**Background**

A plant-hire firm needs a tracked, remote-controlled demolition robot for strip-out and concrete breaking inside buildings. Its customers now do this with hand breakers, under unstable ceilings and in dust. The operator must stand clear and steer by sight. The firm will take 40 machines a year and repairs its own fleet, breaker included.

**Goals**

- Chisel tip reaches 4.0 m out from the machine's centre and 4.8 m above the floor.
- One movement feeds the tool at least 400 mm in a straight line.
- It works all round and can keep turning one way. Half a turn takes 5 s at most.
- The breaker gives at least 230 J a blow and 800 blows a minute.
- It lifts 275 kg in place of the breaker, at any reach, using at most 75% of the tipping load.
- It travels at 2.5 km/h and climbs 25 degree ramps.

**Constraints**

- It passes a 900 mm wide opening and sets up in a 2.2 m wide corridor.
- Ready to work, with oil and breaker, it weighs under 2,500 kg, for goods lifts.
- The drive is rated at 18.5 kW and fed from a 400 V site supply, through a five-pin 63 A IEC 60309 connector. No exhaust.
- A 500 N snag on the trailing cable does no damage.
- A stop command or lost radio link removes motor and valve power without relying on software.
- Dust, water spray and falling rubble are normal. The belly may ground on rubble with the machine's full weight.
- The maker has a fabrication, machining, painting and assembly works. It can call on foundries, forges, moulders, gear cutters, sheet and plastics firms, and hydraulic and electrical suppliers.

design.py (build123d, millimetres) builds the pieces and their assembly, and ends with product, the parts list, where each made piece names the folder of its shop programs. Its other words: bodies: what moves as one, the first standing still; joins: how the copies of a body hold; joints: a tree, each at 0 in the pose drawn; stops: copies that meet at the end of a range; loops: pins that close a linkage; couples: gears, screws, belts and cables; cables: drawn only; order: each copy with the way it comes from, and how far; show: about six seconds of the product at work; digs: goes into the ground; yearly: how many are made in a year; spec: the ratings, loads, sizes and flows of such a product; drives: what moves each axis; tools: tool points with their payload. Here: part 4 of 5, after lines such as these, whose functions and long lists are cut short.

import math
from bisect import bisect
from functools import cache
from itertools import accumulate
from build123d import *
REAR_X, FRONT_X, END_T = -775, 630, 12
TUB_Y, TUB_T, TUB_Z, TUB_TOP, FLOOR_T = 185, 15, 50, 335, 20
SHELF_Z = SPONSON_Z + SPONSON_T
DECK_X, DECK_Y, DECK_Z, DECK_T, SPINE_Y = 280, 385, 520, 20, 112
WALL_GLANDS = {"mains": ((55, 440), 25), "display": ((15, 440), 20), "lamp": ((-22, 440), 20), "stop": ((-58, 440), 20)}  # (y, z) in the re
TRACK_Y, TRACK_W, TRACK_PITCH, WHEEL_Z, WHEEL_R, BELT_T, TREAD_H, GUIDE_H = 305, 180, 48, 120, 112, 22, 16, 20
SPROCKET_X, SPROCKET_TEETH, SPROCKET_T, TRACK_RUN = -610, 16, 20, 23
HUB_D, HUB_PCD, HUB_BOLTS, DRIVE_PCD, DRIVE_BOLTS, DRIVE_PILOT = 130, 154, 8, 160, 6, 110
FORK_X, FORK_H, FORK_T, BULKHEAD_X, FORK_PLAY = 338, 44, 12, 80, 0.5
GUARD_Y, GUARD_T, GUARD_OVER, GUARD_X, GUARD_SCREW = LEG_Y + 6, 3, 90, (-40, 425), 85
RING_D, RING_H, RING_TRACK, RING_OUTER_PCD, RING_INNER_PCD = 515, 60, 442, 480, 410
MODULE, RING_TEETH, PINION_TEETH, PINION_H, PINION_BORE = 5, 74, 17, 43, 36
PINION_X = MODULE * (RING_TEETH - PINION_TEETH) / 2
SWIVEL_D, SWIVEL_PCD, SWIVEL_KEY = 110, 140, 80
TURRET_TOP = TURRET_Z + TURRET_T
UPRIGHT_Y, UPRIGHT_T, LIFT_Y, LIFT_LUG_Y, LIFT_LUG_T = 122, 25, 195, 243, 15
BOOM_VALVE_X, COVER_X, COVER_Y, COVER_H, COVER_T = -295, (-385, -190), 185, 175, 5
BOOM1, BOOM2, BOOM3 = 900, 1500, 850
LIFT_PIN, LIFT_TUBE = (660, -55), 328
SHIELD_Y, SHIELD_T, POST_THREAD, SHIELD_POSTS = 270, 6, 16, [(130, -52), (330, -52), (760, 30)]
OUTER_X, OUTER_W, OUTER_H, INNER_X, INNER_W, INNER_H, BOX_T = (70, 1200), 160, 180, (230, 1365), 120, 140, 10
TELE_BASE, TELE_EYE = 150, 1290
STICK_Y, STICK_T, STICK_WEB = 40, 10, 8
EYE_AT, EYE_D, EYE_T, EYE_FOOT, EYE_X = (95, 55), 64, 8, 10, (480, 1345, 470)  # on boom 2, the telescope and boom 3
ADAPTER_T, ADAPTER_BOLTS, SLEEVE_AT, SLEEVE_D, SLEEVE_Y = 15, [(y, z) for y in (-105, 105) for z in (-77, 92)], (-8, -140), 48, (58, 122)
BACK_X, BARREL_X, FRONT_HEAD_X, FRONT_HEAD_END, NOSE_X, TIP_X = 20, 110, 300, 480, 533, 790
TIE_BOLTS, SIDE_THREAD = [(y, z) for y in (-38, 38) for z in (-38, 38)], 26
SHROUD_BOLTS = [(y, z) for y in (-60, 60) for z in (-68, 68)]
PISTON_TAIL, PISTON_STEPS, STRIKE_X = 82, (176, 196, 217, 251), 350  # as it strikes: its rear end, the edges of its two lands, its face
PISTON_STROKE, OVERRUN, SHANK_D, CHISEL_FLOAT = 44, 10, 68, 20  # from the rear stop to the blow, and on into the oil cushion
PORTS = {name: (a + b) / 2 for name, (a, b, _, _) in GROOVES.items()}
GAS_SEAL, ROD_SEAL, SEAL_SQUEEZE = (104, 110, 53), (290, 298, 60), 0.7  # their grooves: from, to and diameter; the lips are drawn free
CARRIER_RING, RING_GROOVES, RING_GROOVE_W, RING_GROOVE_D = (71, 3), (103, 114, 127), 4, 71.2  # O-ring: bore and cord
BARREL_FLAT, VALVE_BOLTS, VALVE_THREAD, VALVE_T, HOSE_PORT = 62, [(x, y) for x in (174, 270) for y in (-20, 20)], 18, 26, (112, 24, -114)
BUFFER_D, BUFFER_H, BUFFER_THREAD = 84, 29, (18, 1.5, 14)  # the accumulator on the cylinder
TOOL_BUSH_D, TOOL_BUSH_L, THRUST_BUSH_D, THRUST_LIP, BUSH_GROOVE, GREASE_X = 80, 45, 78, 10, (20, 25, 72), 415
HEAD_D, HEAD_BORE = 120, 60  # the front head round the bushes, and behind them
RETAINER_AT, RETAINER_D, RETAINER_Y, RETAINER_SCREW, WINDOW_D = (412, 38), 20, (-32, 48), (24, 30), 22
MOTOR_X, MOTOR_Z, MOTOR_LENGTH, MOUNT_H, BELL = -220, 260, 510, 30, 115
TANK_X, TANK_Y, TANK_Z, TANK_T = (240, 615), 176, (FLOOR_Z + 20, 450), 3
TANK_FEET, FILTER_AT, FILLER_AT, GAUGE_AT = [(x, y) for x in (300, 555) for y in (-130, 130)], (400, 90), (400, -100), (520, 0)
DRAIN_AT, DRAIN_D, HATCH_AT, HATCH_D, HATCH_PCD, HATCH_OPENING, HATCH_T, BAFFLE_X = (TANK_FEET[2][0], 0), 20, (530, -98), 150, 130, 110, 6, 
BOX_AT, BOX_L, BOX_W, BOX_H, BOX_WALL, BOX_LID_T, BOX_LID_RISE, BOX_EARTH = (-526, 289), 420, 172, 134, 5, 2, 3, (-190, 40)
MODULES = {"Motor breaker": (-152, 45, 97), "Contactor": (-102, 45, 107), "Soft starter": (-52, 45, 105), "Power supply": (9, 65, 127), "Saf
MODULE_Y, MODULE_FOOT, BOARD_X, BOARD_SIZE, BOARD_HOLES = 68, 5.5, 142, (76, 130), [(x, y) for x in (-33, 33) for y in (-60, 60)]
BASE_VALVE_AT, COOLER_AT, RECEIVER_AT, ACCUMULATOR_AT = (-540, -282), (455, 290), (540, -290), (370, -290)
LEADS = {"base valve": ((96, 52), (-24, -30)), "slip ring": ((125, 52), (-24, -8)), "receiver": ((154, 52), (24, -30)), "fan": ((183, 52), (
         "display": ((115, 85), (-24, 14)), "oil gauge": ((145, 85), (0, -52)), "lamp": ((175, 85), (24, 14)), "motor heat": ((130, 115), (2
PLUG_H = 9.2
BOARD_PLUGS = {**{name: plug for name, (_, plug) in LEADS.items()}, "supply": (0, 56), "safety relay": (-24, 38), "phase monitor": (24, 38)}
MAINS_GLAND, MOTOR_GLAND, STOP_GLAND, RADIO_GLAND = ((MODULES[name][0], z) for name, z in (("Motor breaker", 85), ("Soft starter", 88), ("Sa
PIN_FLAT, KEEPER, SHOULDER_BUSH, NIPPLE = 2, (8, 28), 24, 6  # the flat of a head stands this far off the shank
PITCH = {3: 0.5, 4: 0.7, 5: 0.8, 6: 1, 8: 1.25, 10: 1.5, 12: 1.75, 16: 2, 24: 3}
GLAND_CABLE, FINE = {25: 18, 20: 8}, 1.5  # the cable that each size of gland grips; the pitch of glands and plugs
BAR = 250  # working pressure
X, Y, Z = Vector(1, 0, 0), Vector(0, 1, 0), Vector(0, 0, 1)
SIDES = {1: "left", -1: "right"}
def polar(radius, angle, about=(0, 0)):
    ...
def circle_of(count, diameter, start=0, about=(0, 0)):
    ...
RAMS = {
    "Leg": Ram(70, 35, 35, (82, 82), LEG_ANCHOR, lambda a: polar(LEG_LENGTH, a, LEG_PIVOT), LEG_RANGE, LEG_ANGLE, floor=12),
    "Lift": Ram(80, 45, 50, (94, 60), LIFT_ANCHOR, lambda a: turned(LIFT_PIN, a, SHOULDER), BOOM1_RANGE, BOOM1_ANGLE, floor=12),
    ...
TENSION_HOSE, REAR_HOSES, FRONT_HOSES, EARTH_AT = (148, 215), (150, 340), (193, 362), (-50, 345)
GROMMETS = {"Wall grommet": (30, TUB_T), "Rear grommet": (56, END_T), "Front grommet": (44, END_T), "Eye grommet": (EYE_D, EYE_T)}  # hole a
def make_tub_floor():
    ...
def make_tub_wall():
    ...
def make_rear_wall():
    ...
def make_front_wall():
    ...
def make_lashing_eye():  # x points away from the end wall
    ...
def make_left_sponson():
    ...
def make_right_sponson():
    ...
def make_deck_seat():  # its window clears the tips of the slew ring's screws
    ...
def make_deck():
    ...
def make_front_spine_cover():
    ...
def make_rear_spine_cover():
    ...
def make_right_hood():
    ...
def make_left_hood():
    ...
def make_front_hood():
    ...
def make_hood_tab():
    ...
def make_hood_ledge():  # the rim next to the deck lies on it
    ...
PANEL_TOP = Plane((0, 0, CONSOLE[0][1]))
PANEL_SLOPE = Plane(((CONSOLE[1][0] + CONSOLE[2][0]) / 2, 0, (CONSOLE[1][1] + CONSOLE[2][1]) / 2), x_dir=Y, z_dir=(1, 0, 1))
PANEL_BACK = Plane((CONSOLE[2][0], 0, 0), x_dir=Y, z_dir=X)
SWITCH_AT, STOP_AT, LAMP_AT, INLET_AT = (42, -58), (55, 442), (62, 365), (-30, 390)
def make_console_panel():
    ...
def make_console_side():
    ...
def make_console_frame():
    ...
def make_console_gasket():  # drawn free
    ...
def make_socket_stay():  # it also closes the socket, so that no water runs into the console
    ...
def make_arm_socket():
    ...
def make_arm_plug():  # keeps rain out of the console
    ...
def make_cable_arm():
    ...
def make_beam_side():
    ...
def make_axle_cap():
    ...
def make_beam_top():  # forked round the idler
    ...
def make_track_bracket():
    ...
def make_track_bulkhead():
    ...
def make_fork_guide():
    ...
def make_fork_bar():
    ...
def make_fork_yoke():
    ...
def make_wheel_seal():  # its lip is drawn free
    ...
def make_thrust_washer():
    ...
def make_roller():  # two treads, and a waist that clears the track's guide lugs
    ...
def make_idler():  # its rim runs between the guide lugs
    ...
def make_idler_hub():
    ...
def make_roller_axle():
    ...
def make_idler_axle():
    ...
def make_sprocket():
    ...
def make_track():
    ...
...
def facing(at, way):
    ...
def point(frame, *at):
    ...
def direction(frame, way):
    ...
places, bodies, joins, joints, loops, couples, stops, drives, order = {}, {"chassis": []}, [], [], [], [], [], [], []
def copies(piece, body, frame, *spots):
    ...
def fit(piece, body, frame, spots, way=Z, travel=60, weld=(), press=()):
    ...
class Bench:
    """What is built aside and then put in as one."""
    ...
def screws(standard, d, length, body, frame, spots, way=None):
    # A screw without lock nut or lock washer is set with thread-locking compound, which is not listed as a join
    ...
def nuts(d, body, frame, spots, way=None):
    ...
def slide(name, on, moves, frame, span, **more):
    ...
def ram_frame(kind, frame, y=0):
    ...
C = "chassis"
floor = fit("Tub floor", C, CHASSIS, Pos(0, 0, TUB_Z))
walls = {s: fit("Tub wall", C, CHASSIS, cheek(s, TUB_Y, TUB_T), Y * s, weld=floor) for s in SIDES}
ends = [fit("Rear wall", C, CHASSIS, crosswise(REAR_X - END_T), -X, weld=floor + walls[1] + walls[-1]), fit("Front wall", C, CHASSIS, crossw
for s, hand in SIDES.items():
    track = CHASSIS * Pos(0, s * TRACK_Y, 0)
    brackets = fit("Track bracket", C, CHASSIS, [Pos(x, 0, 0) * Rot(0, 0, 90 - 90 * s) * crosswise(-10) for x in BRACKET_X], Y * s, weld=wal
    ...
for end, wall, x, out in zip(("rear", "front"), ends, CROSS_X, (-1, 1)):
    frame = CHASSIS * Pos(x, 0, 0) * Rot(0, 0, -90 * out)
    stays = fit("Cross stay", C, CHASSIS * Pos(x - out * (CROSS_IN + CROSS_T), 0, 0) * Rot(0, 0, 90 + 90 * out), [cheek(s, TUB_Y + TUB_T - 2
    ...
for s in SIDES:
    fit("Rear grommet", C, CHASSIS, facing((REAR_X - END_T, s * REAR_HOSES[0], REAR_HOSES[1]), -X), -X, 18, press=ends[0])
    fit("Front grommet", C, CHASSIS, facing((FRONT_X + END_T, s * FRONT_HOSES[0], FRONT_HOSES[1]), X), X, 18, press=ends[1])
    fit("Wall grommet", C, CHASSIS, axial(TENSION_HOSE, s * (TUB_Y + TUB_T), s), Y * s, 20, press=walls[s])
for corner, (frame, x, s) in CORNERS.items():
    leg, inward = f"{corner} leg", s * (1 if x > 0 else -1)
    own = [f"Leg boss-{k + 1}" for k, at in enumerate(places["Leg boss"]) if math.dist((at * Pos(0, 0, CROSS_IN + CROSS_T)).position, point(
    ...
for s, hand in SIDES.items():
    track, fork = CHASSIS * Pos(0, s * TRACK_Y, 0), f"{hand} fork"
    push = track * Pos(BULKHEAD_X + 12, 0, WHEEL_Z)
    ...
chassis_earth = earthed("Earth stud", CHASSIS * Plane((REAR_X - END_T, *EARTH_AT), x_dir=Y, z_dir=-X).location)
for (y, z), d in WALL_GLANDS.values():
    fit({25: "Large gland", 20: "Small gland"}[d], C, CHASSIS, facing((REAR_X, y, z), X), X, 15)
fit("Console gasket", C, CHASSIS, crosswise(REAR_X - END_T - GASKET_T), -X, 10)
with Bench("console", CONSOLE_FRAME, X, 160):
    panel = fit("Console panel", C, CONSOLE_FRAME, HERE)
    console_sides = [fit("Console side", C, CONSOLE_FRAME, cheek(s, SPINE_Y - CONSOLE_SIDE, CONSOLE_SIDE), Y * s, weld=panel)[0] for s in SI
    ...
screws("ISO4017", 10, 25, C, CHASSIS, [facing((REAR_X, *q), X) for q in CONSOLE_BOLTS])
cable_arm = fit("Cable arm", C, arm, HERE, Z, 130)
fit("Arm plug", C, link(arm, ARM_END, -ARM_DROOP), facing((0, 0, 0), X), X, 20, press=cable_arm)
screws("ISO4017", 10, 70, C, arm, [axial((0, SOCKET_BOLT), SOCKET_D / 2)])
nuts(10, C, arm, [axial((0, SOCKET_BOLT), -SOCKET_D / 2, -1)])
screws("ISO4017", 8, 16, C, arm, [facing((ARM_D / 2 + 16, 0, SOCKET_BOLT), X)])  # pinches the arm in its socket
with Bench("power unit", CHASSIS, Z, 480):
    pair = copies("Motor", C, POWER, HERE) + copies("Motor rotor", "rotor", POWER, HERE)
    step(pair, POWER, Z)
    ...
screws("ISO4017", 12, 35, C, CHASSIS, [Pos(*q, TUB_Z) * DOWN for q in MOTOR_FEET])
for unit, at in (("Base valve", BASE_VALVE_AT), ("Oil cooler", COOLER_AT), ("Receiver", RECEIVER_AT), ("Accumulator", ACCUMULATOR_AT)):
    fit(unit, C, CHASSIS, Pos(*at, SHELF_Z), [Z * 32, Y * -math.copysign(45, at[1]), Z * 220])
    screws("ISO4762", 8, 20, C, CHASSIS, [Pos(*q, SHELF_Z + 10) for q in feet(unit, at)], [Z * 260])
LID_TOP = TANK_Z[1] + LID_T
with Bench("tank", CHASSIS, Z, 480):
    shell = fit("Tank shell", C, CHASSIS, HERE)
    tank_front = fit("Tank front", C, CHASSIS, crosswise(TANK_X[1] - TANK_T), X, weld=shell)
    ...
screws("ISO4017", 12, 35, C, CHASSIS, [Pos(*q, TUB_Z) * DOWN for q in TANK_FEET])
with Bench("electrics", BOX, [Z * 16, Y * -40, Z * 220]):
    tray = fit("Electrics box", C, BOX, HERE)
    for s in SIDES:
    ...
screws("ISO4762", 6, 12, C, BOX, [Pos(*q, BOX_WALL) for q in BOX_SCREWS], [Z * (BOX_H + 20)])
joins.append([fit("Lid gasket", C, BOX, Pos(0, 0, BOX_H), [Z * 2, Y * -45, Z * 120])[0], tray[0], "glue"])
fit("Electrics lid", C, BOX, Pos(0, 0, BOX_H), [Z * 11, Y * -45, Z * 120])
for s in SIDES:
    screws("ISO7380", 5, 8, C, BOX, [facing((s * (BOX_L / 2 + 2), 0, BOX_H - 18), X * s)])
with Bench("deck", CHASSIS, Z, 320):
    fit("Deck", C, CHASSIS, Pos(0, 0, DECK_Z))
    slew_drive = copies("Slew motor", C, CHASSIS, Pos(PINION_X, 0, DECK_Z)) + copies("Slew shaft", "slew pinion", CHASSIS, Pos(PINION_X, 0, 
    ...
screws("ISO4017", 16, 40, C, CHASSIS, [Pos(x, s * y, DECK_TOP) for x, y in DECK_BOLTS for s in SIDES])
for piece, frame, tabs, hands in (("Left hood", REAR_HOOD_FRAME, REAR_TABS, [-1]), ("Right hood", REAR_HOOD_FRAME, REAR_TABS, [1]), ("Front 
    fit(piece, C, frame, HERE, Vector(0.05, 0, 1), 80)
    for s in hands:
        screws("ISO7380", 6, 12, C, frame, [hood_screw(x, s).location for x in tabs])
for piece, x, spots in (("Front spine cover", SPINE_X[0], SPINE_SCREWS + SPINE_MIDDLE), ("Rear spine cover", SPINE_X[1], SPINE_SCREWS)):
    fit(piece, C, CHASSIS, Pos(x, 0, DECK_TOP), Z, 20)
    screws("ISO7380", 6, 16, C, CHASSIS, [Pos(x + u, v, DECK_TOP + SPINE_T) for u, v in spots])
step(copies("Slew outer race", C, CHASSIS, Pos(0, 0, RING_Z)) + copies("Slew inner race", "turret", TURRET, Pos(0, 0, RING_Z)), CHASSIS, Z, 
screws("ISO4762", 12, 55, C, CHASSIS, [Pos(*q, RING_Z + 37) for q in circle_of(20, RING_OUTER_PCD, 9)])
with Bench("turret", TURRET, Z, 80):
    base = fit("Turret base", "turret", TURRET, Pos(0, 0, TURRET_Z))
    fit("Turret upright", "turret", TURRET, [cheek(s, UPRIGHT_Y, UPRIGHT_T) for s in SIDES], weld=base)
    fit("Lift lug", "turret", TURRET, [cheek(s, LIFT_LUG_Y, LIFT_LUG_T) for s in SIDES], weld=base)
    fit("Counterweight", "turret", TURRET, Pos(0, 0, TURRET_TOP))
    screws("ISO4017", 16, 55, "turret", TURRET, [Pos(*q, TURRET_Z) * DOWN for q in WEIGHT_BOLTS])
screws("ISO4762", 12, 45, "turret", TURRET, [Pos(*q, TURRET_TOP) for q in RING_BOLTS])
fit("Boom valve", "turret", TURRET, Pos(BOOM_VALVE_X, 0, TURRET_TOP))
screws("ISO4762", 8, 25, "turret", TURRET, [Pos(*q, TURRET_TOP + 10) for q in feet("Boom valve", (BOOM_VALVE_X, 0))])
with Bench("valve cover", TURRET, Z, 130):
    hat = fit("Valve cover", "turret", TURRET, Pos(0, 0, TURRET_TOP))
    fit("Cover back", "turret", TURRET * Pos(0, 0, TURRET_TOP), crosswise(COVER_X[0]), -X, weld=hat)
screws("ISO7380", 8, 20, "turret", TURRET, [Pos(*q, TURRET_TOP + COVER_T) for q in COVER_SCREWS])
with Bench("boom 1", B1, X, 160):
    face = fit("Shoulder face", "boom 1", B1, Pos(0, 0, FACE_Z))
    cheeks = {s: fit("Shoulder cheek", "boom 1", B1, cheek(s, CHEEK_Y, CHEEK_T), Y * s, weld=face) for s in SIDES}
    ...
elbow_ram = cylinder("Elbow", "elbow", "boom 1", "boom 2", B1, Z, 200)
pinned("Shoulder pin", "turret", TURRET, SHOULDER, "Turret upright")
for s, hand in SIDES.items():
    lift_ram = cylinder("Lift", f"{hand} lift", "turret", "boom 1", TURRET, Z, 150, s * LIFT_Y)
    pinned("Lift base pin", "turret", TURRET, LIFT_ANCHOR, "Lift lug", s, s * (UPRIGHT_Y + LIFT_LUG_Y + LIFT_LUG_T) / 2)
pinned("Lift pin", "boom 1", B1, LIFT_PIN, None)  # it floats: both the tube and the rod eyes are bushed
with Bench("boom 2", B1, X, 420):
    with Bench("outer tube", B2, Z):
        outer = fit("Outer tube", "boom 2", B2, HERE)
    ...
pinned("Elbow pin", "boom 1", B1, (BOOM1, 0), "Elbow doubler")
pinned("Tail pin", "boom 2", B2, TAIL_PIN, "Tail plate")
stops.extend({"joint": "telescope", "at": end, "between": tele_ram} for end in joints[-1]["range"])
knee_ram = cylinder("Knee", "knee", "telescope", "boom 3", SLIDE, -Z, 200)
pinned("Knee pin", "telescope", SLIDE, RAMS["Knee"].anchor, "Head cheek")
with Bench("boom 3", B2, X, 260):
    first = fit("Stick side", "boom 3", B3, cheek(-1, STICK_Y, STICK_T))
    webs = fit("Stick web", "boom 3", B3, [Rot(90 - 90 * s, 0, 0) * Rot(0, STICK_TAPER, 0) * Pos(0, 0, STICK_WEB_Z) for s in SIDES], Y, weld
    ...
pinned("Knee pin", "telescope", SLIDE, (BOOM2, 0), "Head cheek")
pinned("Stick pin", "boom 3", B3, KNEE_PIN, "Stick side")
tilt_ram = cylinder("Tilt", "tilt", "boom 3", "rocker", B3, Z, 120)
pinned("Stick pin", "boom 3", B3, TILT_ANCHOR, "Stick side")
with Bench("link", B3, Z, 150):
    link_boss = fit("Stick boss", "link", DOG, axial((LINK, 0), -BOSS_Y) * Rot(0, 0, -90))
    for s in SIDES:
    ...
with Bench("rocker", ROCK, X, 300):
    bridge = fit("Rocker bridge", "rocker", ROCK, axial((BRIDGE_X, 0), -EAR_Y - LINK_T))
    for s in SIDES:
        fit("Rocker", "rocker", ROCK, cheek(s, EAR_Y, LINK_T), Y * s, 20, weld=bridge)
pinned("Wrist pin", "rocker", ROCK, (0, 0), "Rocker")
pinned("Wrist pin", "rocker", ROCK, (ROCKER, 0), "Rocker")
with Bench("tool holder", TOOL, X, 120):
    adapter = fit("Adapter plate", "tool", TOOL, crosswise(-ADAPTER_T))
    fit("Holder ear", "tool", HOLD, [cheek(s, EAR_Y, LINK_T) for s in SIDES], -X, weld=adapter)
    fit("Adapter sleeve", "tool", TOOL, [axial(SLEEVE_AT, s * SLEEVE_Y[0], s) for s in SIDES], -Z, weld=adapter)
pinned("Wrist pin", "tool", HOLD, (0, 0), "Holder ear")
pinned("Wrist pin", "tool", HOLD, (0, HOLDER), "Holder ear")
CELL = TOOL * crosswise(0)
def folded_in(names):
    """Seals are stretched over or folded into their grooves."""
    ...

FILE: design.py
with Bench("breaker", TOOL, X, 40):
    front_head = fit("Front head", "tool", CELL, HERE)
    thrust_bush = fit("Thrust bush", "tool", CELL, Pos(0, 0, STRIKE_X), Z, 160, press=front_head)
    fit("Tool bush", "tool", CELL, Pos(0, 0, FRONT_HEAD_END - TOOL_BUSH_L), Z, 50, press=front_head)
    fit("Grease nipple", "tool", CELL, facing((HEAD_D / 2, 0, GREASE_X), X), X, 12)
    fit("Chisel", "chisel", CELL, Rot(0, 0, CHISEL_SPIN), Z, 160)
    retainer_way = CELL * facing((0, RETAINER_AT[1], RETAINER_AT[0]), X)
    fit("Retainer", "tool", retainer_way, Pos(0, 0, RETAINER_Y[0]), Z, 100)
    with Bench("percussion cylinder", CELL, -Z, 60):
        liner = fit("Breaker cylinder", "tool", CELL, HERE)
        folded_in(copies("Rod seal", "tool", CELL, Pos(0, 0, ROD_SEAL[0])))
        fit("Piston", "piston", CELL, Pos(0, 0, -PISTON_STROKE), -Z, 220)
        with Bench("seal carrier", CELL, -Z, 100):
            carrier = fit("Seal carrier", "tool", CELL, HERE)
            folded_in(copies("Gas seal", "tool", CELL, Pos(0, 0, GAS_SEAL[0])))
            folded_in(copies("Carrier ring", "tool", CELL, *(Pos(0, 0, z) for z in RING_GROOVES)))
        fit("Breaker accumulator", "tool", CELL, facing((0, BARREL_FLAT, PORTS["pressure"]), Y), Y, 16)
        fit("Breaker valve", "tool", TOOL, Pos(0, 0, -BARREL_FLAT), -Z)
        screws("ISO4762", 10, 30, "tool", TOOL, [Pos(*q, -BARREL_FLAT - 15) * DOWN for q in VALVE_BOLTS])
    fit("Back head", "tool", CELL, HERE, -Z, 80)
    fit("Gas valve", "tool", CELL, Pos(0, 0, BACK_X) * DOWN, -Z, 16)
    fit("Breaker flange", "tool", CELL, HERE, -Z)
    fit("Side bolt", "tool", CELL, [Pos(*q, 0) * DOWN for q in TIE_BOLTS], -Z, SIDE_BOLT + 4)
    with Bench("shroud", TOOL, X, 700):
        fit("Shroud", "tool", TOOL, HERE)
        folded_in(copies("Dust seal", "tool", CELL, Pos(0, 0, NOSE_X)))
    screws("ISO4762", 12, 130, "tool", CELL, [Pos(*q, 0) * DOWN for q in SHROUD_BOLTS])  # they also tie the back head to the flange, close to its ears
    fit("Retainer screw", "tool", retainer_way, Pos(0, 0, RETAINER_Y[1]), Z, 50)
screws("ISO4017", 16, 60, "tool", CELL, [Pos(*q, -ADAPTER_T) * DOWN for q in ADAPTER_BOLTS])
nuts(16, "tool", CELL, [Pos(*q, BACK_X) for q in ADAPTER_BOLTS])
slide("chisel", "tool", "chisel", TOOL, (0, CHISEL_FLOAT), holds_by="load")
stops.extend({"joint": "chisel", "at": end, "between": ["Chisel-1", other]} for end, other in ((0, thrust_bush[0]), (CHISEL_FLOAT, "Retainer-1")))
slide("piston", "tool", "piston", TOOL, (0, PISTON_STROKE + OVERRUN), after={"chisel": CHISEL_FLOAT}, holds_by="load")
stops.extend({"joint": "piston", "at": end, "between": ["Piston-1", other]} for end, other in ((0, carrier[0]), (PISTON_STROKE + OVERRUN, liner[0])))

# Guards of the lift cylinders
for s, hand in SIDES.items():
    fit(f"{hand.title()} shield", "boom 1", B1, HERE, [Y * s * 15, -X * 60, Y * s * 150])
    seats_of_screws = [axial(q, s * (SHIELD_Y + SHIELD_T), s) for q in SHIELD_POSTS]
    fit("Large sleeve", "boom 1", B1, seats_of_screws, Y * s, 24)
    screws("ISO7380", 8, 20, "boom 1", B1, seats_of_screws)


# ---------------------------------------------------------------- hoses and cables
# 400 V, 35 A, from a site supply with a residual-current breaker: inlet > main switch > motor breaker > contactor > soft starter > motor (4 x 10 mm2). The phase
#   monitor and the power supply hang on the breaker. Earth runs from the inlet to studs on chassis and console, and in the cables to the stud in the box and the motor.
# 24 V, 15 A, from the power supply to the controller board: cooler fan (3.8 A, switched), warning lamp (switched), display and radio receiver
#   (CAN), oil gauge (level and temperature inputs), phase monitor and the motor's thermistors (inputs).
# 24 V safe, 6.5 A behind a fuse of 7.5, from the safety relay: the contactor's coil (switched by the board), the soft starter's control
#   (its run input through the contactor's auxiliary contact), the base valve (3 A, CAN) and, through the slip ring, the boom valve (3 A, CAN).
#   Each of the relay's two channels runs in series through the stop button and a stop contact of the receiver,
#   in four-core cables of their own that pass the board by.
# Oil, 66 L/min, 250 bar: tank > pump > base valve (tracks, legs, slew, tensioners) and swivel > boom valve (booms, telescope, tilt, breaker), and from both
#   valves back through cooler and filter. A sensing line from each valve bank strokes the pump; pump and travel motors drain their cases to the tank.
#   Track and slew brakes are held off by the oil that drives them; each cylinder is held by its valve. No axis has an encoder.
cables = []
HOSE, POWER_CORD, SIGNAL, WRAP = "#26272a rubber", "black rubber", "grey plastic", "#4a4b50 plastic"
PHASES = ("brown", "black", "grey")


def run(body, frame, *points, shift=(0, 0, 0)):
    """Points of a way on one body: (x, y, z), or (x, y, z, direction) where it enters a port."""
    return [(body, Vector(point(frame, *(Vector(*q[:3]) + shift))), Vector(direction(frame, q[3])) if q[3:] else None) for q in points]


def lay(d, finish, *runs):
    way = [stop for part in runs for stop in part]
    heading = [given or ((p - a[1]).normalized() + (b[1] - p).normalized()) for a, (_, p, given), b in zip(way[:1] + way, way, way[1:] + way[-1:])]
    cables.append({"d": d, "finish": finish, "through": [[body, [round(v, 2) for v in p], [round(v, 4) for v in h.normalized()]] for (body, p, _), h in zip(way, heading)]})


def low(*points):
    return run(C, CHASSIS, *points)


def boxed(*points):
    return run(C, BOX, *points)


def on_turret(*points, shift=(0, 0, 0)):
    return run("turret", TURRET, *points, shift=shift)


def port(section, k):
    """The lower or upper port of a section of the base valve, counted from the rear."""
    return BASE_VALVE_AT[0] + 40 * (section - 3), BASE_VALVE_AT[1] + 50, SHELF_Z + 38 + 30 * k, Y


def outlet(section, k):
    """The same on the boom valve, counted from the right."""
    return BOOM_VALVE_X + 50, 40 * section - 100, TURRET_TOP + 35 + 35 * k, X


# Pump, cooler and swivel
VALVE_END, PUMP_END = BASE_VALVE_AT[0] + 152, MOTOR_X + BELL + 195
lay(42, HOSE, low((TANK_X[0] - 40, *SUCTION_AT, -X), (PUMP_END, *SUCTION_AT, -X)))
lay(24, HOSE, low((-40, -75, MOTOR_Z + 30, Z), (-62, -125, 365), (-130, -230, 372), (-250, -300, 350), (VALVE_END, -305, 350, -X)))
lay(24, HOSE, low((VALVE_END, -272, 388, X), (-250, -262, 410), (-165, -190, 432), (-135, 0, 445), (-100, 190, 428), (60, 280, 380), (COOLER_AT[0] - 125, 290, 355, X)))
lay(24, HOSE, low((COOLER_AT[0] - 125, 245, 355, -X), (240, 235, 385), (165, 175, 440), (235, 110, 478), (FILTER_AT[0] - 44, FILTER_AT[1], LID_TOP + 30, X)))
lay(22, HOSE, low((15, -75, MOTOR_Z + 30, Z), (15, -112, 350), (8, -122, 420), (0, -SWIVEL_D / 2, 465, Y)))
lay(24, HOSE, low((0, SWIVEL_D / 2, 455, Y), (30, 190, 432), (150, 300, 432), (250, 335, 375), (COOLER_AT[0] - 125, 335, 355, X)))
for side in SIDES:
    lay(22, HOSE, on_turret((-SWIVEL_KEY / 2, side * 20, TURRET_TOP + 20, -X), (BOOM_VALVE_X + 50, side * 20, TURRET_TOP + 20, -X)))

# Load sensing and case drains
lay(8, HOSE, low((VALVE_END, -290, 385, X), (-250, -272, 376), (-130, -200, 356), (-65, -160, 335), (-35, -135, 280), (-30, -100, MOTOR_Z, Y)))
lay(8, HOSE, low((-39, -39, 420, -X - Y), (-75, -80, 390), (-85, -85, 320), (-75, -80, 275), (MOTOR_X + BELL + 80, -75, MOTOR_Z, X)))
lay(8, HOSE, on_turret((-SWIVEL_KEY / 2, 0, TURRET_TOP + 22, -X), (BOOM_VALVE_X + 50, 0, TURRET_TOP + 22, -X)))
lay(14, HOSE, low((-80, 20, MOTOR_Z + 70, Z), (-55, 62, 385), (60, 82, 410), (165, 85, 412), (216, 35, 448), (262, 0, 476), (FILTER_AT[0], FILTER_AT[1] - 44, LID_TOP + 30, Y + X * 0.3)))
for s in SIDES:
    lay(10, HOSE, low((SPROCKET_X + 34, s * 168, WHEEL_Z - 28, X), (-300, s * 172, 128), (-160, s * 140, 160), (-90, s * 58, MOTOR_Z - 35, -Y * s)))

# Tracks, tensioners, slew and legs
for k in (0, 1):
    x, z = SPROCKET_X + 30 * k - 15, WHEEL_Z + 42
    lay(14, HOSE, low(port(1, k), (x, -185 + 6 * k, 348 + 22 * k), (x, -172, 290), (x, -172, z, -Z)))
    lay(14, HOSE, low(port(2, k), (-580, -140, 392 + 26 * k), (-585, 0, 432 + 18 * k), (x, 125, 392), (x, 172, 290), (x, 172, z, -Z)))
    lay(14, HOSE, low(port(6, k), (-370, -165, 356 + 30 * k), (-200, -160, 356 + 30 * k), (-60, -168, 330 - 20 * k), (90, -120, 335 - 25 * k), (PINION_X, -44, 335 - 25 * k, Y)))
    z = 354 + 16 * k
    ways = {"rear right": [port(0, k), (-690, -175, z), (REAR_X, -REAR_HOSES[0], z - 22, -X)],
            "rear left": [port(3, k), (-545, -130, 400 + 24 * k), (-640, -10, 438 + 16 * k), (-722, 124, 384 + 16 * k), (REAR_X, REAR_HOSES[0], z - 22, -X)],
            "front right": [port(5, k), (-420, -205, z + 50), (-300, -215, z + 90), (-100, -215, z + 100), (200, -217, z + 30), (310, -210, z + 6), (440, -FRONT_HOSES[0], z), (FRONT_X, -FRONT_HOSES[0], z, X)],
            "front left": [port(4, k), (-470, -150, 405 + 22 * k), (-330, -115, 440 + 16 * k), (-260, 0, 455 + 16 * k), (-185, 170, z + 50), (-60, 222, z + 10), (270, 212, z - 4), (400, FRONT_HOSES[0], z), (FRONT_X, FRONT_HOSES[0], z, X)]}
    for corner, (frame, x, s) in CORNERS.items():
        across = (14 - 28 * k) * s * math.copysign(1, x)
        lay(12, HOSE, low(*ways[corner], (x - math.copysign(60 - 14 * k, x), s * (170 - 20 * k), 338 + 10 * k)), run(f"{corner} leg barrel", ram_frame("Leg", frame), (-45, across, 62, X), (60, across, 62, X)))
lay(10, HOSE, low((VALVE_END, -262, 345, X), (-200, -345, 335), (100, -335, 340), (ACCUMULATOR_AT[0] - 36, -305, 345, X)))
for s, crossing in ((-1, []), (1, [(175, -90, 420), (212, 0, 400), (180, 100, 340)])):
    x, z = TENSION_HOSE
    lay(10, HOSE, low((ACCUMULATOR_AT[0] - 36, -272 + 8 * s, 345, -X), (215, -245 + 8 * s, 355), (150 + 20 * s, -185, 372), *crossing, (x, s * 140, 290), (x, s * TUB_Y, z, Y * s), (x, s * 262, z, Y * s), (x, s * TRACK_Y, WHEEL_Z + 25, -Z)))

# Up the boom: six hoses in one sleeve, and the pairs for the lift, elbow and telescope cylinders; each has a bight for its joint's range
for k in (0, 1):
    w = 26 * k - 13
    for s, hand in SIDES.items():
        lay(14, HOSE, on_turret((BOOM_VALVE_X + 50, s * (88 + 20 * k), TURRET_TOP + 85, X), (-172, s * (120 + 22 * k), 740), (-180, s * (168 + w), 880), (-150, s * (LIFT_Y + w), 985), (-70, s * (LIFT_Y + w), 1005)),
            run(f"{hand} lift barrel", ram_frame("Lift", TURRET, s * LIFT_Y), (130, s * w, 76, -Z)))
    lay(16, HOSE, on_turret(outlet(2 + k, 1), (-140, w - 35, 702), (-50, w - 85, 700), (35, w - 82, 662), (100, w - 45, 700)),
        run("elbow barrel", ram_frame("Elbow", B1), (120, w, 76, X), (300, w, 74, X)))
    lay(12, HOSE, on_turret(outlet(4, k), (-120, 62 + w, 690), (-20, 85 + w, 662), (70, 82 + w, 664), (100, 82 + w, 725), (40, 80 + w, 810), (30, 80 + w, 905)), run("boom 1", B1, (300, 80 + w, 70), (620, 76 + w / 2, 95), (740, 60 + w / 2, 88)),
        run("boom 2", B2, (-75, 54 + w / 2, 15), (-15, 48 + w / 2, 60), (60, 24 + w / 2, 58), (130, w, 47, X), (TELE_BASE + 40, w, 46, X)))

EYE_Y, EYE_Z, STICK_EYE = -10 - EYE_AT[0], EYE_AT[1], (EYE_X[2], -STICK_Y - STICK_T - EYE_AT[1], EYE_FOOT + EYE_AT[0])


def bundle(y=0, z=0):
    """From the turret's base up boom 1 and over boom 2; the loop to the telescope's eye takes up its stroke."""
    shift = (0, y, z)
    return (on_turret((-90, -LIFT_Y, 664, X), (90, -LIFT_Y, 664), (265, -185, 715), shift=shift) + run("boom 1", B1, (200, -168, -135), (LIFT_PIN[0], -180, -130, X), shift=shift)
            + run("boom 1", B1, (BOOM1, -185, -60), shift=shift) + run("boom 2", B2, (240, -140, 120), (EYE_X[0], EYE_Y, OUTER_H / 2 + EYE_Z, X), (740, EYE_Y - 15, 160), shift=shift)
            + run("telescope", SLIDE, (900, -155, -135, X), (EYE_X[1], EYE_Y, INNER_H / 2 + EYE_Z, X), shift=shift))


KNEE_BIGHT = (155, -150, -55)  # the breaker's hoses hang beside the knee with the length that it takes up as it folds
KNEE_LOOP = [(1000, -103, -162, Vector(-1, 0, -0.28)), (830, -102, -211), (670, -101, -260, Vector(-1, 0.15, -0.4))]
lay(54, HOSE, bundle())
for k in (0, 1):
    w = 2 * k - 1
    start = [on_turret(outlet(section, level), (-165, -142 + 12 * w, 660 + rise)) for section, level, rise in ((k, 0, 0), (1, k + 0.5, 17), (0, k + 0.5, 34))]
    lay(22, HOSE, start[0], bundle(11 * w), run("boom 3", B3, KNEE_BIGHT, (*STICK_EYE, X), shift=(0, 11 * w, 0)),
        run("tool", TOOL, (-370, -128, -62), (-260, -141, -147), (-170, -120, -194), (-110, -81, -207), shift=(0, 7 * w, -8 * w)),
        run("tool", TOOL, (-20, -52 + 30 * k, -186 - 22 * k), (HOSE_PORT[0], HOSE_PORT[1] * w, HOSE_PORT[2], X)))
    lay(12, HOSE, start[1], bundle(7 * w, 17), run("boom 3", B3, (-60, -112 + 7 * w, 30), (50, -100 + 7 * w, -15), (135 + 8 * w, -80, 55), (120 + 16 * w, -70, 160)),
        run("tilt barrel", ram_frame("Tilt", B3), (RAMS["Tilt"].cap_x + 80 + 16 * w, -26, 48, Y + Z * 0.3)))
    lay(12, HOSE, start[2], bundle(7 * w, -17), run("telescope", SLIDE, (1440, -112, 40), (1330, -105, -70), *KNEE_LOOP, shift=(0, 7 * w, 0)), run("telescope", SLIDE, (625, -20 + 10 * w, -305 - 8 * w)),
        run("knee barrel", ram_frame("Knee", SLIDE), (90, 13 * w, -58, X)))


def guarded(d, way, first=0, pitch=24):
    """A spiral guard round the hoses that take this way; its turns show from the point named first."""
    lay(d, WRAP, way)
    spine = Edge.make_spline([p for _, p, _ in way[first:]])
    quarters = 4 * round(spine.length / pitch)
    frames = [spine.location_at(k / quarters) for k in range(quarters + 1)]
    lay(5, "black plastic", [(way[-1][0], (at * Pos(*polar(d / 2 - 1, 90 * k))).position, Vector(direction(at, Vector(*polar(1, 90 * k + 90), 0.17)))) for k, at in enumerate(frames)])


guarded(46, run("boom 3", B3, (*STICK_EYE, X)) + run("tool", TOOL, (-370, -128, -62), (-260, -141, -147), (-170, -120, -194), (-110, -81, -207, Vector(60, 32, 2))), 1)
guarded(34, run("telescope", SLIDE, *KNEE_LOOP), pitch=22)


# Electrics
def leave(at):
    """Through a gland, outward."""
    return boxed((at[0], 8 - BOX_W / 2, at[1], -Y), (at[0], -BOX_W / 2 - 20, at[1], -Y))


def to_console(name):
    """Through a gland in the rear wall."""
    at, _ = WALL_GLANDS[name]
    return low((REAR_X + 20, *at, -X), (REAR_X - END_T, *at, -X))


def terminal(name, y, way=Z, x=0):
    """On the shoulder of a unit in the box."""
    return MODULES[name][0] + x, y, BOX_WALL + MODULES[name][2] - 35, way


def plug(name, way=Z):
    return BOARD_X + BOARD_PLUGS[name][0], BOARD_PLUGS[name][1], 13.6 + PLUG_H, way


def console(plane, at, depth, way):
    return run(C, CONSOLE_FRAME * plane.location, (*at, -depth, way))


for k, colour in enumerate(PHASES):
    lay(6, f"{colour} plastic", console(PANEL_BACK, polar(22, 30 + 60 * k, INLET_AT), 72, -Z), run(C, CONSOLE_FRAME, (38, -28 - 20 * k, 436)), console(PANEL_TOP, (SWITCH_AT[0] + 14, SWITCH_AT[1] + 18 - 18 * k), 68, Z))
lay(6, "green plastic", console(PANEL_BACK, polar(18, 270, INLET_AT), 72, -Z), run(C, CONSOLE_FRAME, (30, -12, 352)), run(C, chassis_earth, (0, 0, 0, -X)))
lay(6, "green plastic", console(PANEL_BACK, polar(22, 300, INLET_AT), 72, -Z), run(C, CONSOLE_FRAME, (32, 30, 350), (20, 75, 352)), run(C, console_earth, (0, 0, 0, -X)))
lay(6, "green plastic", console(PANEL_TOP, (SWITCH_AT[0] - 18, SWITCH_AT[1] + 22), 68, -Z), run(C, CONSOLE_FRAME, (14, -22, 410), (8, -2, 365)), run(C, chassis_earth, (0, 0, 0, -X)))  # the cord's earth core
lay(4, "green plastic", boxed((MAINS_GLAND[0] - 16, -32, 92, -Y), (-180, -62, 96)), run(C, box_earth, (0, 0, 0, -X)))
lay(18, POWER_CORD, boxed((MAINS_GLAND[0], -32, MAINS_GLAND[1], -Y)), leave(MAINS_GLAND), low((-680, 100, 428)), to_console("mains"), console(PANEL_TOP, (SWITCH_AT[0] - 8, SWITCH_AT[1] + 3), 68, Z))
lay(18, POWER_CORD, boxed((MOTOR_GLAND[0], -32, MOTOR_GLAND[1], -Y)), leave(MOTOR_GLAND), low((-540, 85, 425), (MOTOR_X - 220, 40, 435, X)))
lay(8, SIGNAL, boxed((STOP_GLAND[0], -32, STOP_GLAND[1], -Y)), leave(STOP_GLAND), low((-510, 115, 462), (-670, -15, 478)), to_console("stop"), console(PANEL_BACK, STOP_AT, 52, Z))
lay(8, SIGNAL, boxed((RADIO_GLAND[0], -55, RADIO_GLAND[1], -Y)), leave(RADIO_GLAND),
    low((-400, 150, 395), (-200, 120, 484), (-150, -120, 490), (-110, -245, 405), (100, -267, 425), (425, -232, 412), (RECEIVER_AT[0] - 48, -260, 372, X)))
ENDS = {"base valve": low((-380, 130, 385), (-280, 95, 420), (-272, -100, 420), (-322, -190, 430), (-335, -260, 440), (-350, -350, 400), (VALVE_END - 15, -350, 380, -X)),
        "slip ring": low((-350, 150, 365), (-170, 160, 365), (-50, 105, 360), (0, 32, 360, -Y)),
        "receiver": low((-325, 140, 400), (-195, 110, 470), (-160, -120, 480), (-130, -235, 395), (100, -255, 420), (430, -225, 400), (RECEIVER_AT[0] - 48, -275, 360, X)),
        "fan": low((-305, 160, 372), (-215, 170, 385), (-120, 250, 395), (100, 335, 400), (COOLER_AT[0] - 78, 290, 405, X)),
        "display": low((-450, 115, 455), (-660, 40, 470)) + to_console("display") + run(C, CONSOLE_FRAME, (70, -8, 445)) + console(PANEL_SLOPE, (0, 0), 22, Z),
        "oil gauge": low((-330, 130, 430), (-150, 140, 480), (60, 150, 492), (215, 100, 507), (265, 40, 502), (400, -20, 482), (GAUGE_AT[0] - 10, GAUGE_AT[1], LID_TOP + 22, X)),
        "lamp": low((-380, 125, 470), (-620, 10, 490)) + to_console("lamp") + run(C, CONSOLE_FRAME, (45, 45, 390)) + console(PANEL_BACK, LAMP_AT, 35, Z),
        "motor heat": low((BOX_AT[0] + LEADS["motor heat"][0][0], 70, 435, -Y))}
for name, (at, _) in LEADS.items():
    lay(8, SIGNAL, boxed(plug(name)), leave(at), ENDS[name])
lay(8, SIGNAL, on_turret((-SWIVEL_KEY / 2, 0, TURRET_TOP + 36, -X), (BOOM_VALVE_X + 50, 0, TURRET_TOP + 50, -X)))
for a, b, high in (("Motor breaker", "Contactor", 92), ("Contactor", "Soft starter", 96)):  # a core of 10 mm2 for each phase
    for k, colour in enumerate(PHASES):
        y = 36 + 8 * k
        lay(6, f"{colour} plastic", boxed(terminal(a, y, x=6), ((MODULES[a][0] + MODULES[b][0]) / 2, y, high, X), terminal(b, y, -Z, -6)))
for d, finish, a, b, y, high in ((4, "black plastic", "Motor breaker", "Power supply", 38, 122), (4, "black plastic", "Power supply", "Phase monitor", 50, 114),
                                 (3, "blue plastic", "Contactor", "Safety relay", 53, 122), (5, "blue plastic", "Contactor", "Soft starter", 44, 106)):
    lay(d, finish, boxed(terminal(a, y), ((MODULES[a][0] + MODULES[b][0]) / 2, y + 8, high, X), terminal(b, y, -Z)))
for name, unit, y, high in (("supply", "Power supply", 42, 124), ("safety relay", "Safety relay", 38, 112), ("phase monitor", "Phase monitor", 40, 90)):
    lay(5, "blue plastic", boxed(terminal(unit, y), ((MODULES[unit][0] + plug(name)[0]) / 2, 46, high, X), plug(name, -Z)))


# ---------------------------------------------------------------- materials
GREY, GREEN, BLACK = "#3d4448 paint", "#86c543", "#1c1d1f paint"
S355 = "structural steel S355"

MADE = [
    (S355, GREY, "Tub floor, Tub wall, Rear wall, Front wall, Left sponson, Right sponson, Deck seat, Deck, Front spine cover, Rear spine cover, Hood tab, Hood ledge, Lashing eye, Socket stay, Keeper, Console panel, Console side, Console frame, Arm socket, "
                 "Beam top, Beam side, Track bracket, Track bulkhead, Fork guide, Fork bar, Fork yoke, Cross plate, Cross strip, Cross stay, Leg boss, Leg bottom, Leg side, Leg top, Leg guard, Foot plate, Foot lug, "
                 "Turret base, Turret upright, Lift lug, Valve cover, Cover back, Shoulder cheek, Shoulder face, Shoulder web, Shoulder boss, Lift tube, Elbow doubler, Shield post, Hose guide, "
                 "Outer tube, Inner tube, Mouth collar, Mouth frame, Tail frame, Tail plate, Elbow tube, Tail spacer, Head cheek, Stick side, Stick web, Stick boss, Rocker, Rocker bridge, Link plate, Hose eye"),
    (S355, BLACK, "Idler, Idler hub, Holder ear, Adapter plate, Adapter sleeve, Breaker flange"),
    ("mild steel S235", GREY, "Counterweight, Cable arm, Tank shell, Tank front, Tank side, Tank lid, Tank hatch, Tank baffle, Tank foot, Drain foot, Suction stub, Electrics box, Box end, Electrics lid"),
    ("mild steel S235", "zinc steel", "Pad shim, Axle cap"),
    ("wear steel 450 HB", BLACK, "Sprocket, Foot sole"),
    ("steel C45", BLACK, "Roller"),
    ("steel C45", "zinc steel", "Small cap, Middle cap, Large cap"),
    ("alloy steel 42CrMo4", "steel", ", ".join([*PIN_SIZES, "Roller axle", "Idler axle", "Breaker cylinder", "Seal carrier", "Front head", "Tool bush", "Thrust bush"])),
    ("alloy steel 42CrMo4", "#55555a paint", "Back head"),
    ("alloy steel 42CrMo4", "#6b6a6e steel", "Chisel"),
    ("case-hardening steel 16MnCr5", "steel", "Slew pinion, Piston"),
    ("phosphor bronze", "bronze", "Small bush, Middle bush, Large bush, Shoulder bush, Wheel bush, Thrust washer"),
    ("PA6", "black plastic", "Slide pad"),
    ("rubber EPDM", "black rubber", "Console gasket"),
    ("rubber NBR", "black rubber", "Hatch gasket"),
    ("ductile iron", GREEN + " paint", "Shroud"),
    (S355, GREEN + " paint", "Left hood, Right hood, Front hood"),
    ("PC", GREEN + " plastic", "Left shield, Right shield"),
    ("FR4", "green plastic", "Controller board"),
]


def thread(d, start, way, depth, male=False, pitch=None):
    return {"male": male, "d": d, "pitch": pitch or PITCH[d], "from": list(start), "to": list(Vector(start) + way * depth)}


def bought(name, grams, finish=BLACK, material="mild steel S235", threads=()):
    return {"bought": name, "grams": grams, "finish": finish, "material": material, **({"threads": list(threads)} if threads else {})}


DRIVE, RING, SLEWER = "hydraulic travel motor with 30:1 planetary hub and disc brake, 1100 N m", "four-point slew ring 515 x 60, 74 inner teeth module 5", "orbital motor 400 cm3 with spline 8 x 36 x 42, spring brake and crossover valves"
SWIVEL, TENSIONER = "hydraulic swivel, 4 ports, with 6-way slip ring 24 V 10 A", "track tension cylinder 40/25 x 40"
MOTOR, PUMP = "induction motor 400 V 18.5 kW 1470 rpm, frame 160L with feet, thermistors, FF300 flange and short pump shaft 42 x 60", "load-sensing piston pump 45 cm3, 250 bar, with power limiter, SAE B"
SWITCH, STOP = "main switch 400 V 63 A, 22 mm mount", "emergency stop button 22 mm, two break contacts"
PANEL_THREAD = [thread(22, (0, 0, 0), -Z, 18, True, 1.5)]
BOUGHT = {
    "Track": bought("rubber track 180 x 48 x 62 with steel cords", 47500, "black rubber", "rubber"),
    "Link bush": bought("self-lubricating bush 40 x 48 x 15, high-tensile bronze with graphite plugs, 100 MPa", 65, "bronze", "phosphor bronze"),
    "Wheel seal": bought("radial shaft seal 35 x 45 x 7", 7, "black rubber", "rubber NBR"),
    "Travel motor": bought(DRIVE, 14000, threads=[thread(12, (*q, 0), Z, 20) for q in circle_of(DRIVE_BOLTS, DRIVE_PCD)]),
    "Travel hub": bought(DRIVE, 8000, threads=[thread(10, (*q, 0), -Z, 16) for q in circle_of(HUB_BOLTS, HUB_PCD)]),
    "Tensioner barrel": bought(TENSIONER, 1700, threads=[thread(12, (0, 0, 0), X, 20)]),
    "Tensioner rod": bought(TENSIONER, 750, "chrome", threads=[thread(12, (FORK_X - BULKHEAD_X - 12, 0, 0), -X, 20)]),
    "Slew outer race": bought(RING, 20500),
    "Slew inner race": bought(RING, 20500, threads=[thread(12, (*q, RING_H), -Z, 26) for q in RING_BOLTS]),
    "Slew motor": bought(SLEWER, 16000),
    "Slew shaft": bought(SLEWER, 1500, "steel", threads=[thread(10, (0, 0, DECK_T + 3 + PINION_H), -Z, 26)]),
    "Swivel housing": bought(SWIVEL, 9000),
    "Swivel spindle": bought(SWIVEL, 10000, "steel"),
    "Motor": bought(MOTOR, 92000, "#46607a paint", "cast iron"),
    "Motor rotor": bought(MOTOR, 38000, "steel"),
    "Coupling": bought("jaw coupling size 42, bores 42 and 22.2, keyed", 3200, "steel"),
    "Bell housing": bought("bell housing 350, FF300 to SAE B", 6000, "aluminium", "aluminium A356", [thread(12, (BELL, *q), -X, 22) for q in PUMP_BOLTS]),
    "Pump": bought(PUMP, 17000, material="cast iron"),
    "Pump shaft": bought(PUMP, 4000, "steel"),
    "Motor mount": bought("anti-vibration mount 50 x 30, M12", 220, "black rubber", threads=[thread(12, (0, 0, 0), Z, 18), thread(12, (0, 0, MOUNT_H), Z, 34, True)]),
    "Return filter": bought("tank-top return filter 100 L/min, 10 micron", 1600, "aluminium", "aluminium A380"),
    "Drain plug": bought("drain plug DIN 908 M20 x 1.5 with sealing ring", 45, "zinc steel", threads=[thread(DRAIN_D, (0, 0, 0), -Z, 14, True, FINE)]),
    "Filler breather": bought("filler breather M24", 150, "black plastic", "PA6", [thread(24, (0, 0, 0), -Z, 14, True, 1.5)]),
    "Oil gauge": bought("oil level and temperature sensor M24, 24 V", 200, "brass", "brass C360", [thread(24, (0, 0, 0), -Z, 14, True, 1.5)]),
    "Base valve": bought("proportional valve bank, 7 sections, CAN, 24 V 3 A, with pressure sensor and dump valve", 26000, "steel", "cast iron"),
    "Boom valve": bought("proportional valve bank, 6 sections, CAN, 24 V 3 A, breaker section with 30 L/min spool and 170 bar port relief", 22000, "steel", "cast iron"),
    "Oil cooler": bought("oil cooler 5 kW at 40 K, 80 L/min, two inlets and bypass, with fan 24 V 90 W", 6500, material="aluminium 3003-H14"),
    "Accumulator": bought("diaphragm accumulator 0.5 L on a reducing and check valve block", 3800),
    "Receiver": bought("radio control receiver 24 V, CAN, with two stop contacts that open on a stop or a lost link", 900, "black plastic", "PA6"),
    "Motor breaker": bought("motor circuit breaker 400 V 40 A with overload release, 45 wide", 450, "grey plastic", "PA6 V0"),
    "Contactor": bought("contactor 400 V 18.5 kW 38 A, coil 24 V, with auxiliary contact, 45 wide", 600, "grey plastic", "PA6 V0"),
    "Soft starter": bought("compact soft starter 400 V 18.5 kW 38 A, control 24 V, 45 wide", 600, "grey plastic", "PA6 V0"),
    "Power supply": bought("power supply 400 V to 24 V 15 A, with input fuses and current limit", 1000, "aluminium", "aluminium 5052-H32"),
    "Safety relay": bought("two-channel safety relay 24 V", 200, "yellow plastic", "PA6 V0"),
    "Phase monitor": bought("phase monitor relay 400 V", 150, "grey plastic", "PA6 V0"),
    "Large gland": bought("cable gland M25", 25, "black plastic", "PA6", [thread(25, (0, 0, 0), -Z, 12, True, 1.5)]),
    "Large gland nut": bought("lock nut M25 x 1.5", 5, "black plastic", "PA6", [thread(25, (0, 0, 0), Z, 5, False, 1.5)]),
    "Small gland": bought("cable gland M20", 15, "black plastic", "PA6", [thread(20, (0, 0, 0), -Z, 12, True, 1.5)]),
    "Small gland nut": bought("lock nut M20 x 1.5", 3, "black plastic", "PA6", [thread(20, (0, 0, 0), Z, 5, False, 1.5)]),
    "Main switch": bought(SWITCH, 60, "black plastic", "PA6 V0", PANEL_THREAD),
    "Switch block": bought(SWITCH, 190, "grey plastic", "PA6 V0"),
    "Stop block": bought(STOP, 30, "grey plastic", "PA6 V0"),
    "Stop button": bought(STOP, 40, "red plastic", "PA6 V0", PANEL_THREAD),
    "Warning lamp": bought("LED warning lamp 24 V 2 W, 22 mm mount", 50, "orange plastic", "PC", PANEL_THREAD),
    "Ring nut": bought("ring nut M22 x 1.5", 4, "black plastic", "PA6", [thread(22, (0, 0, 0), Z, 7, False, 1.5)]),
    "Mains inlet": bought("panel inlet IEC 60309 400 V 63 A, five pins", 550, "red plastic", "PA6 V0"),
    "Display": bought("colour display 24 V 3 W, CAN", 250, "black plastic", "PC"),
    "Breaker valve": bought("pilot-operated percussion valve, spool 18, 16 mm ports, with O-rings and drain ways", 3400),
    "Breaker accumulator": bought("flat diaphragm accumulator 0.075 L, 210 bar, filled to 55 bar, M18 x 1.5 with bonded seal", 650, "zinc steel",
                                  threads=[thread(BUFFER_THREAD[0], (0, 0, 0), -Z, BUFFER_THREAD[2] - 3, True, BUFFER_THREAD[1])]),
    "Dust seal": bought("snap-in wiper ring 94 x 102 x 14", 25, "black rubber", "rubber NBR"),
    "Rod seal": bought("rod seal 50 x 60 x 8", 8, "black rubber", "rubber NBR"),
    "Gas seal": bought("gas seal 45 x 53 x 6", 5, "black rubber", "rubber NBR"),
    "Carrier ring": {"bought": f"ORING {CARRIER_RING[0]}x{CARRIER_RING[1]}"},
    "Side bolt": bought("breaker side bolt M16 x 320, grade 12.9", 540, "blackened steel", "alloy steel 42CrMo4", [thread(16, (0, 0, 44 - SIDE_BOLT), -Z, 44, True)]),
    "Large sleeve": bought("compression limiter 8.3 x 10 x 6", 1, "zinc steel"),
    "Earth lug": bought("crimp ring lug 10 mm2, M8", 7, "zinc steel", "copper"),
    "Lock washer": bought("serrated lock washer DIN 6798 A 8.4", 1, "zinc steel"),
    "Standoff": {"bought": "STANDOFF M3x12"},
    "Retainer": bought("hardened pull dowel ISO 8735 20 x 80", 185, "steel", "alloy steel 42CrMo4"),
    "Retainer screw": bought("dog-point set screw ISO 4028 M24 x 30 with locking patch DIN 267-28", 75, "blackened steel", "alloy steel 42CrMo4", [thread(RETAINER_SCREW[0], (0, 0, 12), Z, RETAINER_SCREW[1] - 12, True)]),
    "Gas valve": bought("nitrogen charging valve M10 with bonded seal and cap", 25, "zinc steel", threads=[thread(10, (0, 0, 0), -Z, 12, True)]),
    "Grease nipple": bought("grease nipple DIN 71412 A M6", 3, "zinc steel", threads=[thread(NIPPLE, (0, 0, 0), -Z, 5.5, True)]),
    "Arm plug": bought("tube plug for 42 x 3", 25, "black rubber", "rubber EPDM"),
    "Lid gasket": bought("self-adhesive EPDM foam strip 5 x 4", 4, "black rubber", "foam"),
    **{name: bought(f"rubber grommet for a {d} hole in {t} plate", d // 4, "black rubber", "rubber NBR") for name, (d, t) in GROMMETS.items()},
}
for kind, (barrel_kg, rod_kg) in {"Leg": (7.5, 4.3), "Lift": (11, 7.3), "Elbow": (21, 13), "Telescope": (10, 14.5), "Knee": (11, 7.5), "Tilt": (6.5, 5)}.items():
    ram = RAMS[kind]
    name = f"hydraulic cylinder {ram.size}/{ram.rod} x {ram.stroke}, 250 bar, with load-holding valve" + f" and {ram.bar} bar port relief" * (ram.bar < BAR)
    BOUGHT[f"{kind} barrel"] = bought(name, barrel_kg * 1000, GREY, threads=[thread(12, (GUARD_SCREW, 0, GUARD_OVER), -Z, 24)] * (kind == "Leg"))
    BOUGHT[f"{kind} rod"] = bought(name, rod_kg * 1000, "chrome")


BRIGHT = ("Button screw M6x12", "Button screw M6x16")  # on hoods and spine


def port_mouth(name):
    return point(CELL, 0, 4 - BARREL_FLAT, PORTS[name])


def laid_out(piece, part):
    return [place * part for place in places[piece]]


if __name__ == "__main__":
    assembly = Compound(children=[
        *laid_out("Tub floor", make_tub_floor()),  # Tub floor
        *laid_out("Tub wall", make_tub_wall()),  # Tub wall
        *laid_out("Rear wall", make_rear_wall()),  # Rear wall
        *laid_out("Front wall", make_front_wall()),  # Front wall
        *laid_out("Track bracket", make_track_bracket()),  # Track bracket
        *laid_out("Beam top", make_beam_top()),  # Beam top
        *laid_out("Track bulkhead", make_track_bulkhead()),  # Track bulkhead
        *laid_out("Beam side", make_beam_side()),  # Beam side
        *laid_out("Fork guide", make_fork_guide()),  # Fork guide
        *laid_out("Left sponson", make_left_sponson()),  # Left sponson
        *laid_out("Deck seat", make_deck_seat()),  # Deck seat
        *laid_out("Hood ledge", make_hood_ledge()),  # Hood ledge
        *laid_out("Hood tab", make_hood_tab()),  # Hood tab
        *laid_out("Right sponson", make_right_sponson()),  # Right sponson
        *laid_out("Cross stay", make_cross_stay()),  # Cross stay
        *laid_out("Lashing eye", make_lashing_eye()),  # Lashing eye
        *laid_out("Cross plate", make_cross_plate()),  # Cross plate
        *laid_out("Cross strip", make_cross_strip()),  # Cross strip
        *laid_out("Leg boss", make_leg_boss()),  # Leg boss
        *laid_out("Rear grommet", grommet("Rear grommet")),  # Rear grommet
        *laid_out("Front grommet", grommet("Front grommet")),  # Front grommet
        *laid_out("Wall grommet", grommet("Wall grommet")),  # Wall grommet
        *laid_out("Small bush", make_small_bush()),  # Small bush
        *laid_out("Grease nipple", make_grease_nipple()),  # Grease nipple
        *laid_out("Leg barrel", barrel("Leg")),  # Leg barrel
        *laid_out("Leg rod", rod("Leg")),  # Leg rod
        *laid_out("Keeper", make_keeper()),  # Keeper
        *laid_out("Anchor pin", make_anchor_pin()),  # Anchor pin
        *laid_out("Small cap", make_small_cap()),  # Small cap
        *laid_out("Countersunk screw M10x30", screw("ISO10642", 10, 30)),  # Countersunk screw M10x30
        *laid_out("Leg bottom", make_leg_bottom()),  # Leg bottom
        *laid_out("Leg side", make_leg_side()),  # Leg side
        *laid_out("Leg top", make_leg_top()),  # Leg top
        *laid_out("Leg pin", make_leg_pin()),  # Leg pin
        *laid_out("Foot plate", make_foot_plate()),  # Foot plate
        *laid_out("Foot lug", make_foot_lug()),  # Foot lug
        *laid_out("Foot sole", make_foot_sole()),  # Foot sole
        *laid_out("Foot washer", make_foot_washer()),  # Foot washer
        *laid_out("Bolt M8x20", screw("ISO4017", 8, 20)),  # Bolt M8x20
        *laid_out("Leg guard", make_leg_guard()),  # Leg guard
        *laid_out("Cap screw M12x20", screw("ISO4762", 12, 20)),  # Cap screw M12x20
        *laid_out("Tensioner barrel", make_tensioner_barrel()),  # Tensioner barrel
        *laid_out("Tensioner rod", make_tensioner_rod()),  # Tensioner rod
        *laid_out("Cap screw M12x30", screw("ISO4762", 12, 30)),  # Cap screw M12x30
        *laid_out("Fork yoke", make_fork_yoke()),  # Fork yoke
        *laid_out("Fork bar", make_fork_bar()),  # Fork bar
        *laid_out("Idler hub", make_idler_hub()),  # Idler hub
        *laid_out("Idler", make_idler()),  # Idler
        *laid_out("Wheel bush", make_wheel_bush()),  # Wheel bush
        *laid_out("Wheel seal", make_wheel_seal()),  # Wheel seal
        *laid_out("Thrust washer", make_thrust_washer()),  # Thrust washer
        *laid_out("Idler axle", make_idler_axle()),  # Idler axle
        *laid_out("Bolt M12x120", screw("ISO4017", 12, 120)),  # Bolt M12x120
        *laid_out("Nut M12", nut(12)),  # Nut M12
        *laid_out("Roller", make_roller()),  # Roller
        *laid_out("Roller axle", make_roller_axle()),  # Roller axle
        *laid_out("Axle cap", make_axle_cap()),  # Axle cap
        *laid_out("Bolt M12x150", screw("ISO4017", 12, 150)),  # Bolt M12x150
        *laid_out("Bolt M12x140", screw("ISO4017", 12, 140)),  # Bolt M12x140
        *laid_out("Travel motor", make_travel_motor()),  # Travel motor
        *laid_out("Travel hub", make_travel_hub()),  # Travel hub
        *laid_out("Sprocket", make_sprocket()),  # Sprocket
        *laid_out("Cap screw M10x35", screw("ISO4762", 10, 35)),  # Cap screw M10x35
        *laid_out("Track", make_track()),  # Track
        *laid_out("Lock washer", make_lock_washer()),  # Lock washer
        *laid_out("Earth lug", make_earth_lug()),  # Earth lug
        *laid_out("Earth stud", screw("ISO4017", 8, 12)),  # Earth stud
        *laid_out("Console panel", make_console_panel()),  # Console panel
        *laid_out("Console side", make_console_side()),  # Console side
        *laid_out("Console frame", make_console_frame()),  # Console frame
        *laid_out("Console gasket", make_console_gasket()),  # Console gasket
        *laid_out("Socket stay", make_socket_stay()),  # Socket stay
        *laid_out("Arm socket", make_arm_socket()),  # Arm socket
        *laid_out("Main switch", make_main_switch()),  # Main switch
        *laid_out("Ring nut", make_ring_nut()),  # Ring nut
        *laid_out("Stop button", make_stop_button()),  # Stop button
        *laid_out("Warning lamp", make_warning_lamp()),  # Warning lamp
        *laid_out("Switch block", make_switch_block()),  # Switch block
        *laid_out("Stop block", make_stop_block()),  # Stop block
        *laid_out("Display", make_display()),  # Display
        *laid_out("Button screw M5x12", screw("ISO7380", 5, 12)),  # Button screw M5x12
        *laid_out("Mains inlet", make_mains_inlet()),  # Mains inlet
        *laid_out("Bolt M10x25", screw("ISO4017", 10, 25)),  # Bolt M10x25
        *laid_out("Cable arm", make_cable_arm()),  # Cable arm
        *laid_out("Arm plug", make_arm_plug()),  # Arm plug
        *laid_out("Bolt M10x70", screw("ISO4017", 10, 70)),  # Bolt M10x70
        *laid_out("Nut M10", nut(10)),  # Nut M10
        *laid_out("Motor", make_motor()),  # Motor
        *laid_out("Motor rotor", make_motor_rotor()),  # Motor rotor
        *laid_out("Coupling", make_coupling()),  # Coupling
        *laid_out("Bell housing", make_bell_housing()),  # Bell housing
        *laid_out("Bolt M16x55", screw("ISO4017", 16, 55)),  # Bolt M16x55
        *laid_out("Pump", make_pump()),  # Pump
        *laid_out("Pump shaft", make_pump_shaft()),  # Pump shaft
        *laid_out("Cap screw M12x35", screw("ISO4762", 12, 35)),  # Cap screw M12x35
        *laid_out("Motor mount", make_motor_mount()),  # Motor mount
        *laid_out("Bolt M12x35", screw("ISO4017", 12, 35)),  # Bolt M12x35
        *laid_out("Base valve", make_base_valve()),  # Base valve
        *laid_out("Cap screw M8x20", screw("ISO4762", 8, 20)),  # Cap screw M8x20
        *laid_out("Oil cooler", make_oil_cooler()),  # Oil cooler
        *laid_out("Receiver", make_receiver()),  # Receiver
        *laid_out("Accumulator", make_accumulator()),  # Accumulator
        *laid_out("Tank shell", make_tank_shell()),  # Tank shell
        *laid_out("Tank front", make_tank_front()),  # Tank front
        *laid_out("Tank side", make_tank_side()),  # Tank side
        *laid_out("Tank foot", make_tank_foot()),  # Tank foot
        *laid_out("Drain foot", make_drain_foot()),  # Drain foot
        *laid_out("Drain plug", make_drain_plug()),  # Drain plug
        *laid_out("Tank baffle", make_tank_baffle()),  # Tank baffle
        *laid_out("Hatch gasket", make_hatch_gasket()),  # Hatch gasket
        *laid_out("Tank hatch", make_tank_hatch()),  # Tank hatch
        *laid_out("Cap screw M6x16", screw("ISO4762", 6, 16)),  # Cap screw M6x16
        *laid_out("Suction stub", make_suction_stub()),  # Suction stub
        *laid_out("Tank lid", make_tank_lid()),  # Tank lid
        *laid_out("Return filter", make_return_filter()),  # Return filter
        *laid_out("Filler breather", make_filler_breather()),  # Filler breather
        *laid_out("Oil gauge", make_oil_gauge()),  # Oil gauge
        *laid_out("Electrics box", make_electrics_box()),  # Electrics box
        *laid_out("Box end", make_box_end()),  # Box end
        *laid_out("Box stud", screw("ISO4017", 8, 20)),  # Box stud
        *laid_out("Nut M8", nut(8)),  # Nut M8
        *laid_out("Standoff", make_standoff()),  # Standoff
        *laid_out("Large gland", gland(25)),  # Large gland
        *laid_out("Large gland nut", gland_nut(25)),  # Large gland nut
        *laid_out("Small gland", gland(20)),  # Small gland
        *laid_out("Small gland nut", gland_nut(20)),  # Small gland nut
        *laid_out("Motor breaker", module("Motor breaker")),  # Motor breaker
        *laid_out("Cap screw M4x10", screw("ISO4762", 4, 10)),  # Cap screw M4x10
        *laid_out("Contactor", module("Contactor")),  # Contactor
        *laid_out("Soft starter", module("Soft starter")),  # Soft starter
        *laid_out("Power supply", module("Power supply")),  # Power supply
        *laid_out("Safety relay", module("Safety relay")),  # Safety relay
        *laid_out("Phase monitor", module("Phase monitor")),  # Phase monitor
        *laid_out("Controller board", make_controller_board()),  # Controller board
        *laid_out("Cap screw M3x8", screw("ISO4762", 3, 8)),  # Cap screw M3x8
        *laid_out("Cap screw M6x12", screw("ISO4762", 6, 12)),  # Cap screw M6x12
        *laid_out("Lid gasket", make_lid_gasket()),  # Lid gasket
        *laid_out("Electrics lid", make_electrics_lid()),  # Electrics lid
        *laid_out("Button screw M5x8", screw("ISO7380", 5, 8)),  # Button screw M5x8
        *laid_out("Deck", make_deck()),  # Deck
        *laid_out("Slew motor", make_slew_motor()),  # Slew motor
        *laid_out("Slew shaft", make_slew_shaft()),  # Slew shaft
        *laid_out("Slew pinion", make_slew_pinion()),  # Slew pinion
        *laid_out("Swivel housing", make_swivel_housing()),  # Swivel housing
        *laid_out("Swivel spindle", make_swivel_spindle()),  # Swivel spindle
        *laid_out("Cap screw M10x30", screw("ISO4762", 10, 30)),  # Cap screw M10x30
        *laid_out("Bolt M16x40", screw("ISO4017", 16, 40)),  # Bolt M16x40
        *laid_out("Left hood", make_left_hood()),  # Left hood
        *laid_out("Button screw M6x12", screw("ISO7380", 6, 12)),  # Button screw M6x12
        *laid_out("Right hood", make_right_hood()),  # Right hood
        *laid_out("Front hood", make_front_hood()),  # Front hood
        *laid_out("Front spine cover", make_front_spine_cover()),  # Front spine cover
        *laid_out("Button screw M6x16", screw("ISO7380", 6, 16)),  # Button screw M6x16
        *laid_out("Rear spine cover", make_rear_spine_cover()),  # Rear spine cover
        *laid_out("Slew outer race", make_slew_outer_race()),  # Slew outer race
        *laid_out("Slew inner race", make_slew_inner_race()),  # Slew inner race
        *laid_out("Cap screw M12x55", screw("ISO4762", 12, 55)),  # Cap screw M12x55
